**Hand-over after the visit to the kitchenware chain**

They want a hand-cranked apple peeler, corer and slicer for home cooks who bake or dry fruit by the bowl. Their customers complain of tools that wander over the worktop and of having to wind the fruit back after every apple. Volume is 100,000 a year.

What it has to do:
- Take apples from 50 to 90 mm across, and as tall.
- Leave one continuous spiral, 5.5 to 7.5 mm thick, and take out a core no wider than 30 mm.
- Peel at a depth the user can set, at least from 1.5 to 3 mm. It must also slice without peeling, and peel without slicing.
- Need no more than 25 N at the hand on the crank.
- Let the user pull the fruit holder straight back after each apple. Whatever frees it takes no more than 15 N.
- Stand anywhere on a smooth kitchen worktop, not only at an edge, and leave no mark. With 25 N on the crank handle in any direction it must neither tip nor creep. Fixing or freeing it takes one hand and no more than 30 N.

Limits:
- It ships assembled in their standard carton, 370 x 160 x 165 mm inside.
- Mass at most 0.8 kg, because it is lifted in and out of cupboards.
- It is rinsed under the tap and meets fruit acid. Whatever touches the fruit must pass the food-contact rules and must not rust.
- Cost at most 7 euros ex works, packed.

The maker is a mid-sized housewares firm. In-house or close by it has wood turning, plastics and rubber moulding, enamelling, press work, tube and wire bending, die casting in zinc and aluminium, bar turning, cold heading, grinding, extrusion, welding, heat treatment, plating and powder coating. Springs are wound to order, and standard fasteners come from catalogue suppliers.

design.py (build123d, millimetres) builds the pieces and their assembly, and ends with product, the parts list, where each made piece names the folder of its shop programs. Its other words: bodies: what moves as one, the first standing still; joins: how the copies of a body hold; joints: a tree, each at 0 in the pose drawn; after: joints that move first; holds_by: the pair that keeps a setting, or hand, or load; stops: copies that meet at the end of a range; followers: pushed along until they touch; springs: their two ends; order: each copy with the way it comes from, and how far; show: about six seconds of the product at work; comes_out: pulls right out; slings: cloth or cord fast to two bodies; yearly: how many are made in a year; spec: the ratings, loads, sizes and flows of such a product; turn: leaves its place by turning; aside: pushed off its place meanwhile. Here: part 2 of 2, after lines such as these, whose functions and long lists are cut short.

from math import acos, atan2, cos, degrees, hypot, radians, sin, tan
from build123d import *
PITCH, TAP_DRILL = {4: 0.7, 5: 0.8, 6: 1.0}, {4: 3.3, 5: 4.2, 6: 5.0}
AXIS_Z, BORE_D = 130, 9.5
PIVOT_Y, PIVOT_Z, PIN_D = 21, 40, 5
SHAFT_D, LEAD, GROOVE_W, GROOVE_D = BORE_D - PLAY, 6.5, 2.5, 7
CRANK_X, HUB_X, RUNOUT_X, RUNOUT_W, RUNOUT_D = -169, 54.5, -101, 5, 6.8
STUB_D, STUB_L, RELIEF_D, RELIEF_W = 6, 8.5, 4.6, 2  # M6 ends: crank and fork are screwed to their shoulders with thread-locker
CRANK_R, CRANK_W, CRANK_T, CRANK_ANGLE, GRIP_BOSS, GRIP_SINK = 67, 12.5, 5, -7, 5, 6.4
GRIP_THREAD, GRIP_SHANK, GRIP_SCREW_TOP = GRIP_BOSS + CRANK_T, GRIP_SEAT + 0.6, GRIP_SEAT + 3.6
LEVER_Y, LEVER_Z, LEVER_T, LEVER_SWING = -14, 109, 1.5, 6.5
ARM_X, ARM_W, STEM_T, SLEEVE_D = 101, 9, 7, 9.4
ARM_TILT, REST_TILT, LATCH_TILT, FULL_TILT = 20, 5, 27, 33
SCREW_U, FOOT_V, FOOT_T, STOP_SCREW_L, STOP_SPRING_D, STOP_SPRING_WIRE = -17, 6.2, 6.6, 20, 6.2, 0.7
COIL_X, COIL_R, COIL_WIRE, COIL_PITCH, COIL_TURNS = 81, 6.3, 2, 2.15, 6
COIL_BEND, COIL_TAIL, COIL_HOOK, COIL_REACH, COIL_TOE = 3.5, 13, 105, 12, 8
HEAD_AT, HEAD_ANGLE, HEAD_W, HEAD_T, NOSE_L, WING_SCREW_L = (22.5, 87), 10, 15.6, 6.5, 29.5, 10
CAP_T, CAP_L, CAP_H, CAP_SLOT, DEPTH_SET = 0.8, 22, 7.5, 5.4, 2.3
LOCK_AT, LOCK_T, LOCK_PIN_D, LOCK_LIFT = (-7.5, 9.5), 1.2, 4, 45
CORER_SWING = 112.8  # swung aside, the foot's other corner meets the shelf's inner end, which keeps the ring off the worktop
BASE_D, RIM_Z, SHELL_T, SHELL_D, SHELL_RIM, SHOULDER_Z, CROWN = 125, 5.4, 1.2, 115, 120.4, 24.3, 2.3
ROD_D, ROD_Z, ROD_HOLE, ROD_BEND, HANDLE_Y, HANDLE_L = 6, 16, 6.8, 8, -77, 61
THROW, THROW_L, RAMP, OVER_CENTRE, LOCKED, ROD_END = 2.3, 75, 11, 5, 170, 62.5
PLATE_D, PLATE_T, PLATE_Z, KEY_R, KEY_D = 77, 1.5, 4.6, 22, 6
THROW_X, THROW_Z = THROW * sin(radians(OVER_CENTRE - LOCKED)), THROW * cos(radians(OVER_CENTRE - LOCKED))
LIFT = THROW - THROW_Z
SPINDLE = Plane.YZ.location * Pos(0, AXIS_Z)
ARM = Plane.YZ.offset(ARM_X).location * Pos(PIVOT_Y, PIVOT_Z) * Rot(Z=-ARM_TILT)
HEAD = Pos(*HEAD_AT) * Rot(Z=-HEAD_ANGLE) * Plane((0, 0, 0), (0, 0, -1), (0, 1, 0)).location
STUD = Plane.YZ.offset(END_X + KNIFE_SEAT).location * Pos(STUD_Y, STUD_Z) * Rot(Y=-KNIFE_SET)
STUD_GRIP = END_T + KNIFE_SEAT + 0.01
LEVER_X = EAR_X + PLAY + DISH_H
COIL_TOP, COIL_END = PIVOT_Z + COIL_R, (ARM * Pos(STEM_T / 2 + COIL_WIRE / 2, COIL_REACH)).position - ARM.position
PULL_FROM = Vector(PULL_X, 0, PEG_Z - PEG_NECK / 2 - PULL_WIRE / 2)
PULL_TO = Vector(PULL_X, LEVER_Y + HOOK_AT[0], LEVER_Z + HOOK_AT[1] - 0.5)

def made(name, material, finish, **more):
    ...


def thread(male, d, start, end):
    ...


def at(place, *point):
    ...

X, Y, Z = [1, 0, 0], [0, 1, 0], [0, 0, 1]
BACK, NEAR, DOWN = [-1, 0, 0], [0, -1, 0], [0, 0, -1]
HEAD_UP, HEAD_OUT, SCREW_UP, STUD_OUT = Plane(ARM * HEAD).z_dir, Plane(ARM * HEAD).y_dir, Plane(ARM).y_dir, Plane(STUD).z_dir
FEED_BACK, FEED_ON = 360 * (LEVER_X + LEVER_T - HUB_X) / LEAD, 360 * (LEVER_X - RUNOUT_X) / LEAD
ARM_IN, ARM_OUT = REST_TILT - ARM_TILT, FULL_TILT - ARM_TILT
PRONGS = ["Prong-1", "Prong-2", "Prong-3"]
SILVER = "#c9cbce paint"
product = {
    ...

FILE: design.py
    "pieces": {
        **made("Frame", "aluminium A380", SILVER, threads=[thread(False, 5, at(STUD, 0, 0, 0), at(STUD, 0, 0, -STUD_GRIP))]),
        **made("Shaft", "steel C45", "chrome",
               threads=[thread(True, STUB_D, [0, 0, x], [0, 0, x + s * STUB_L]) for x, s in ((CRANK_X, -1), (HUB_X, 1))]),
        **made("Crank", "aluminium A380", SILVER,
               threads=[thread(False, STUB_D, [0, 0, 0], [0, 0, STUB_L]), thread(False, 5, [0, -CRANK_R, -GRIP_BOSS], [0, -CRANK_R, CRANK_T])]),
        **made("Grip", "PP", "black plastic"),
        **made("Grip screw", "bolt steel 23MnB4", "nickel", threads=[thread(True, 5, [0, 0, 0], [0, 0, -GRIP_THREAD])]),
        **made("Fork hub", "zinc", "nickel", threads=[thread(False, STUB_D, [0, 0, 0], [0, 0, STUB_L])]),
        **made("Prong", "stainless steel 304", "stainless steel"),
        **made("Release lever", "structural steel S355", "nickel"),  # S355MC strip, as are lock lever and lifting plate
        **made("Lever rivet", "cold-heading steel C10C", "nickel", set=True),
        **made("Lever spring", "stainless steel 304", "stainless steel"),  # hard-drawn spring wire, as is the stop spring
        **made("Peeling arm", "aluminium A380", SILVER, threads=[thread(False, 5, at(HEAD, 0, 0, 0), at(HEAD, 0, 0, -HEAD_T))]),
        **made("Arm pin", "cold-heading steel C10C", "nickel"),
        **made("Arm spring", "stainless spring steel 301", "stainless steel"),
        **made("Stop spring", "stainless steel 304", "stainless steel"),
        **made("Lock lever", "structural steel S355", "nickel"),
        **made("Lock pin", "cold-heading steel C10C", "nickel"),
        **made("Peeling blade", "stainless steel 420", "stainless steel"),
        **made("Blade cap", "stainless steel 304", "stainless steel"),
        **made("Coring blade", "stainless steel 420", "stainless steel"),
        **made("Base shell", "steel DC01", SILVER),
        **made("Suction pad", "rubber NBR", "black rubber"),
        **made("Lifting plate", "structural steel S355", "dark grey paint"),
        **made("Suction lever", "structural steel S355", "chrome"),
        **made("Lever tip", "TPE", "black rubber"),
        "Stop screw": {"bought": "ISO7045 M4x20", "finish": "nickel"},
        "Wing screw": {"bought": "wing screw DIN 316 M5x10", "finish": "nickel", "material": "steel",
                       "threads": [thread(True, 5, [0, 0, 0], [0, 0, -WING_SCREW_L])]},
        # Blade screw, frame screws and grip screw go in with thread-locking compound
        "Blade screw": {"bought": "ISO7045 M5x16", "finish": "nickel"},
        "Frame screw": {"bought": "ISO7045 M4x10"},
        "Wing nut": {"bought": "DIN315 M5", "finish": "nickel"},
        "Washer": {"bought": "mudguard washer 5.3 x 20 x 1.5", "finish": "nickel", "material": "steel"},
        "Clip": {"bought": "push-on retaining clip for a 6 mm shaft", "finish": "zinc steel", "material": "spring steel"},
    },

    "bodies": {
        "frame": ["Frame-1"],
        "shaft": ["Shaft-1", "Crank-1", "Grip screw-1", "Fork hub-1", *PRONGS],
        "grip": ["Grip-1"],
        "release lever": ["Release lever-1"],
        "arm": ["Peeling arm-1", "Stop spring-1", "Lock pin-1"],
        "stop screw": ["Stop screw-1"],
        "peeler": ["Blade cap-1", "Peeling blade-1"],
        "peeler screw": ["Wing screw-1"],
        "lock lever": ["Lock lever-1"],
        "corer": ["Coring blade-1"],
        "corer nut": ["Wing nut-1"],
        "suction lever": ["Suction lever-1", "Lever tip-1", "Clip-1"],
        "lifter": ["Lifting plate-1"],
    },
    "joins": [
        *[[name, "Fork hub-1", "press"] for name in PRONGS],
        *[[name, "Shaft-1", "glue"] for name in ("Crank-1", "Fork hub-1")],  # thread-locker, so that cranking backwards undoes neither
        ["Lever rivet-1", "Frame-1", "stake"],
        ["Arm pin-1", "Frame-1", "press"],
        ["Lock pin-1", "Peeling arm-1", "press"],
        ["Peeling blade-1", "Blade cap-1", "snap"],  # keeps the two together while the wing screw is slack
        ["Suction pad-1", "Lifting plate-1", "overmould"],
        ["Lever tip-1", "Suction lever-1", "press"],
        ["Clip-1", "Suction lever-1", "clamp"],
    ],
    "joints": [
        # With the release lever pressed, the shaft also slides freely over this whole stroke
        {"name": "feed", "type": "screw", "on": "frame", "moves": "shaft", "at": [0, 0, AXIS_Z], "axis": X, "pitch": LEAD,
         "range": [FEED_BACK, FEED_ON], "holds_by": "hand"},
        {"name": "grip", "type": "hinge", "on": "shaft", "moves": "grip",
         "at": at(SPINDLE * Rot(Z=CRANK_ANGLE), 0, -CRANK_R, CRANK_X - 30), "axis": X},
        {"name": "release", "type": "hinge", "on": "frame", "moves": "release lever", "at": [LEVER_X, LEVER_Y, LEVER_Z], "axis": X,
         "range": [0, LEVER_SWING]},
        # The fruit, which is no piece, holds the arm out against its spring; without it the arm lies on its stop screw
        {"name": "arm", "type": "hinge", "on": "frame", "moves": "arm", "at": [ARM_X, PIVOT_Y, PIVOT_Z], "axis": BACK,
         "range": [ARM_IN, ARM_OUT], "holds_by": "load"},
        {"name": "lock", "type": "hinge", "on": "arm", "moves": "lock lever", "at": at(ARM, *LOCK_AT, -ARM_W / 2), "axis": BACK, "range": [-35, LOCK_LIFT]},
        # The stop screw can also be turned right out, but beyond this range the arm lies on its toe
        {"name": "rest", "type": "screw", "on": "arm", "moves": "stop screw", "at": at(ARM, SCREW_U, 0, 0), "axis": SCREW_UP, "pitch": PITCH[4],
         "range": [-360 * 2 / PITCH[4], 360 * 0.6 / PITCH[4]], "holds_by": ["Stop spring-1", "Stop screw-1"]},
        {"name": "peeler screw", "type": "screw", "on": "arm", "moves": "peeler screw", "at": at(ARM * HEAD, 0, 0, 0), "axis": HEAD_UP, "pitch": PITCH[5],
         "range": [0, 360 * 9 / PITCH[5]], "comes_out": True},
        {"name": "peel depth", "type": "slide", "on": "arm", "moves": "peeler", "at": at(ARM * HEAD, 0, 0, 0), "axis": HEAD_OUT,
         "range": [-DEPTH_SET, DEPTH_SET], "after": {"peeler screw": 180}, "holds_by": ["Wing screw-1", "Blade cap-1"]},
        {"name": "corer nut", "type": "screw", "on": "frame", "moves": "corer nut", "at": at(STUD, 0, 0, 0), "axis": STUD_OUT, "pitch": PITCH[5],
         "range": [0, 360 * 9 / PITCH[5]], "comes_out": True},
        # The blade stands on its shelf, or is swung aside to peel only, until its foot meets the shelf's inner end
        {"name": "corer", "type": "hinge", "on": "frame", "moves": "corer", "at": at(STUD, 0, 0, 0), "axis": STUD_OUT,
         "range": [0, CORER_SWING], "after": {"corer nut": 180}, "holds_by": ["Washer-1", "Coring blade-1"]},
        # Released, the lever bears no load, and can be laid back until its tip is at the worktop
        {"name": "suction", "type": "hinge", "on": "frame", "moves": "suction lever", "at": [0, 0, ROD_Z], "axis": Y,
         "range": [LOCKED - 180, LOCKED], "holds_by": ["Suction lever-1", "Lifting plate-1"]},
        # The plate runs in no guide: it floats on the pad's rubber web
        {"name": "lift", "type": "slide", "on": "frame", "moves": "lifter", "at": [0, 0, PLATE_Z / 2], "axis": Z, "range": [0, LIFT]},
    ],
    "stops": [
        {"joint": "feed", "at": FEED_BACK, "between": ["Fork hub-1", "Release lever-1"]},
        {"joint": "feed", "at": FEED_ON, "between": ["Shaft-1", "Release lever-1"]},  # cranked, it runs idle in the ring groove
        {"joint": "release", "at": 0, "between": ["Release lever-1", "Shaft-1"]},
        {"joint": "release", "at": LEVER_SWING, "between": ["Release lever-1", "Frame-1"]},
        {"joint": "arm", "at": ARM_IN, "between": ["Stop screw-1", "Frame-1"]},
        {"joint": "arm", "at": ARM_OUT, "between": ["Peeling arm-1", "Frame-1"]},
        *[{"joint": "peel depth", "at": end, "between": ["Blade cap-1", "Wing screw-1"]} for end in (-DEPTH_SET, DEPTH_SET)],
        {"joint": "lock", "at": LOCK_LIFT, "between": ["Lock lever-1", "Peeling arm-1"]},
        *[{"joint": "corer", "at": end, "between": ["Coring blade-1", "Frame-1"]} for end in (0, CORER_SWING)],
        {"joint": "suction", "at": LOCKED, "between": ["Suction lever-1", "Lifting plate-1"]},  # it yields a little with the rubber
    ],
    "followers": [
        {"joint": "lock", "between": ["Lock lever-1", "Frame-1"], "toward": -1},
        {"joint": "lift", "between": ["Lifting plate-1", "Suction lever-1"], "toward": -1},
    ],
    "slings": [["Suction pad-1", "frame", "lifter"]],  # a rubber diaphragm, whose rim only lies under the shell

    "springs": [
        {"copy": "Lever spring-1", "from": ["frame", PULL_FROM], "to": ["release lever", PULL_TO]},
        {"copy": "Arm spring-1", "from": ["frame", [COIL_X, 0, COIL_TOP]], "to": ["arm", ARM.position + COIL_END]},
        {"copy": "Stop spring-1", "from": ["arm", at(ARM, SCREW_U, FOOT_V + FOOT_T, 0)], "to": ["stop screw", at(ARM, SCREW_U, STOP_SCREW_L, 0)]},
    ],

    "order": [
        {"put": ["Frame-1"]},
        {"put": ["Base shell-1"], "from": DOWN, "travel": 30},
        {"put": ["Frame screw-1", "Frame screw-2"], "from": DOWN, "travel": 30},
        # The pad is moulded round its plate, not put onto it
        {"group": "pad", "steps": [{"put": ["Lifting plate-1"]}, {"put": ["Suction pad-1"], "from": DOWN, "travel": 25}]},
        {"put": ["@pad"], "from": DOWN, "travel": 30},
        {"put": ["Suction lever-1"], "aside": {name: [-THROW_X, 0, LIFT] for name in ("Lifting plate-1", "Suction pad-1")},
         "path": [[0, RAMP + (THROW_L - SHELL_D) / 2, 0], [-THROW_X, -RAMP, -THROW_Z], [0, -THROW_L, 0],
                  [THROW_X, -RAMP, THROW_Z], [0, -25, 0]]},
        {"put": ["Clip-1"], "from": Y, "travel": 10},
        {"put": ["Lever tip-1"], "from": BACK, "travel": 25},
        {"put": ["Blade screw-1"], "from": -STUD_OUT, "travel": 25},
        {"group": "arm", "steps": [{"put": ["Peeling arm-1"]}, {"put": ["Arm spring-1"], "from": BACK, "travel": 45}]},
        {"put": ["@arm"], "turn": {"at": [COIL_X, 0, COIL_TOP + COIL_BEND], "axis": X, "angle": COIL_HOOK},
         "path": [[0, COIL_TAIL + 4, 0], [0, 0, 30]]},
        {"put": ["Arm pin-1"], "from": X, "travel": 60},
        {"put": ["Lock lever-1"], "from": Z, "travel": 25},
        {"put": ["Lock pin-1"], "from": BACK, "travel": 10},
        {"put": ["Stop spring-1"], "from": SCREW_UP, "travel": 10},
        {"put": ["Stop screw-1"], "from": SCREW_UP, "travel": 22},
        {"put": ["Shaft-1"], "from": BACK, "travel": 165},
        {"put": ["Release lever-1"], "path": [[0, -2, 0], [8, 0, 0], [0, -30, 0]]},
        {"put": ["Lever rivet-1"], "from": X, "travel": 15},
        {"put": ["Lever spring-1"], "from": X, "travel": 15},  # hooked through the lever, then stretched over the peg
        {"put": ["Crank-1"], "from": BACK, "travel": 12},
        {"put": ["Grip-1"], "from": BACK, "travel": 10},
        {"put": ["Grip screw-1"], "from": BACK, "travel": 70},
        {"group": "fork", "steps": [{"put": ["Fork hub-1"]}, {"put": PRONGS, "from": BACK, "travel": 45}]},
        {"put": ["@fork"], "from": X, "travel": 12},
        {"group": "peeler", "steps": [{"put": ["Blade cap-1"]}, {"put": ["Peeling blade-1"], "from": -HEAD_UP, "travel": 10}]},
        {"put": ["@peeler"], "from": HEAD_UP, "travel": 20},
        {"put": ["Wing screw-1"], "from": HEAD_UP, "travel": 12},
        {"put": ["Coring blade-1"], "from": STUD_OUT, "travel": 20},
        {"put": ["Washer-1"], "from": STUD_OUT, "travel": 20},
        {"put": ["Wing nut-1"], "from": STUD_OUT, "travel": 20},
    ],
    "show": [
        {"move": {"suction": LOCKED, "arm": ARM_IN}, "seconds": 0.9},
        {"move": {"release": LEVER_SWING}, "seconds": 0.3},
        {"move": {"feed": -6 * 360}, "seconds": 0.8},
        {"move": {"release": 0}, "seconds": 0.3},
        {"move": {"feed": 360, "arm": 3}, "seconds": 1.8, "steady": True},
        {"move": {"feed": 11 * 360, "arm": ARM_IN}, "seconds": 2.5, "steady": True},
        {"move": {"arm": ARM_OUT - 1}, "seconds": 0.5},
        {"move": {"arm": LATCH_TILT - ARM_TILT}, "seconds": 0.2},
    ],
    "spec": {
        "loads": [{"joint": "feed", "newton_metres": 1.7}, {"joint": "release", "newtons": 15}, {"joint": "suction", "newtons": 30},
                  {"on": "Lifting plate-1", "newtons": 385, "way": DOWN, "at": [0, 0, PLATE_Z]}],
        "work": [{"drive": "suction", "by": "hand", "out": "lift", "travel": LIFT, "newtons": 385}],
    },
}
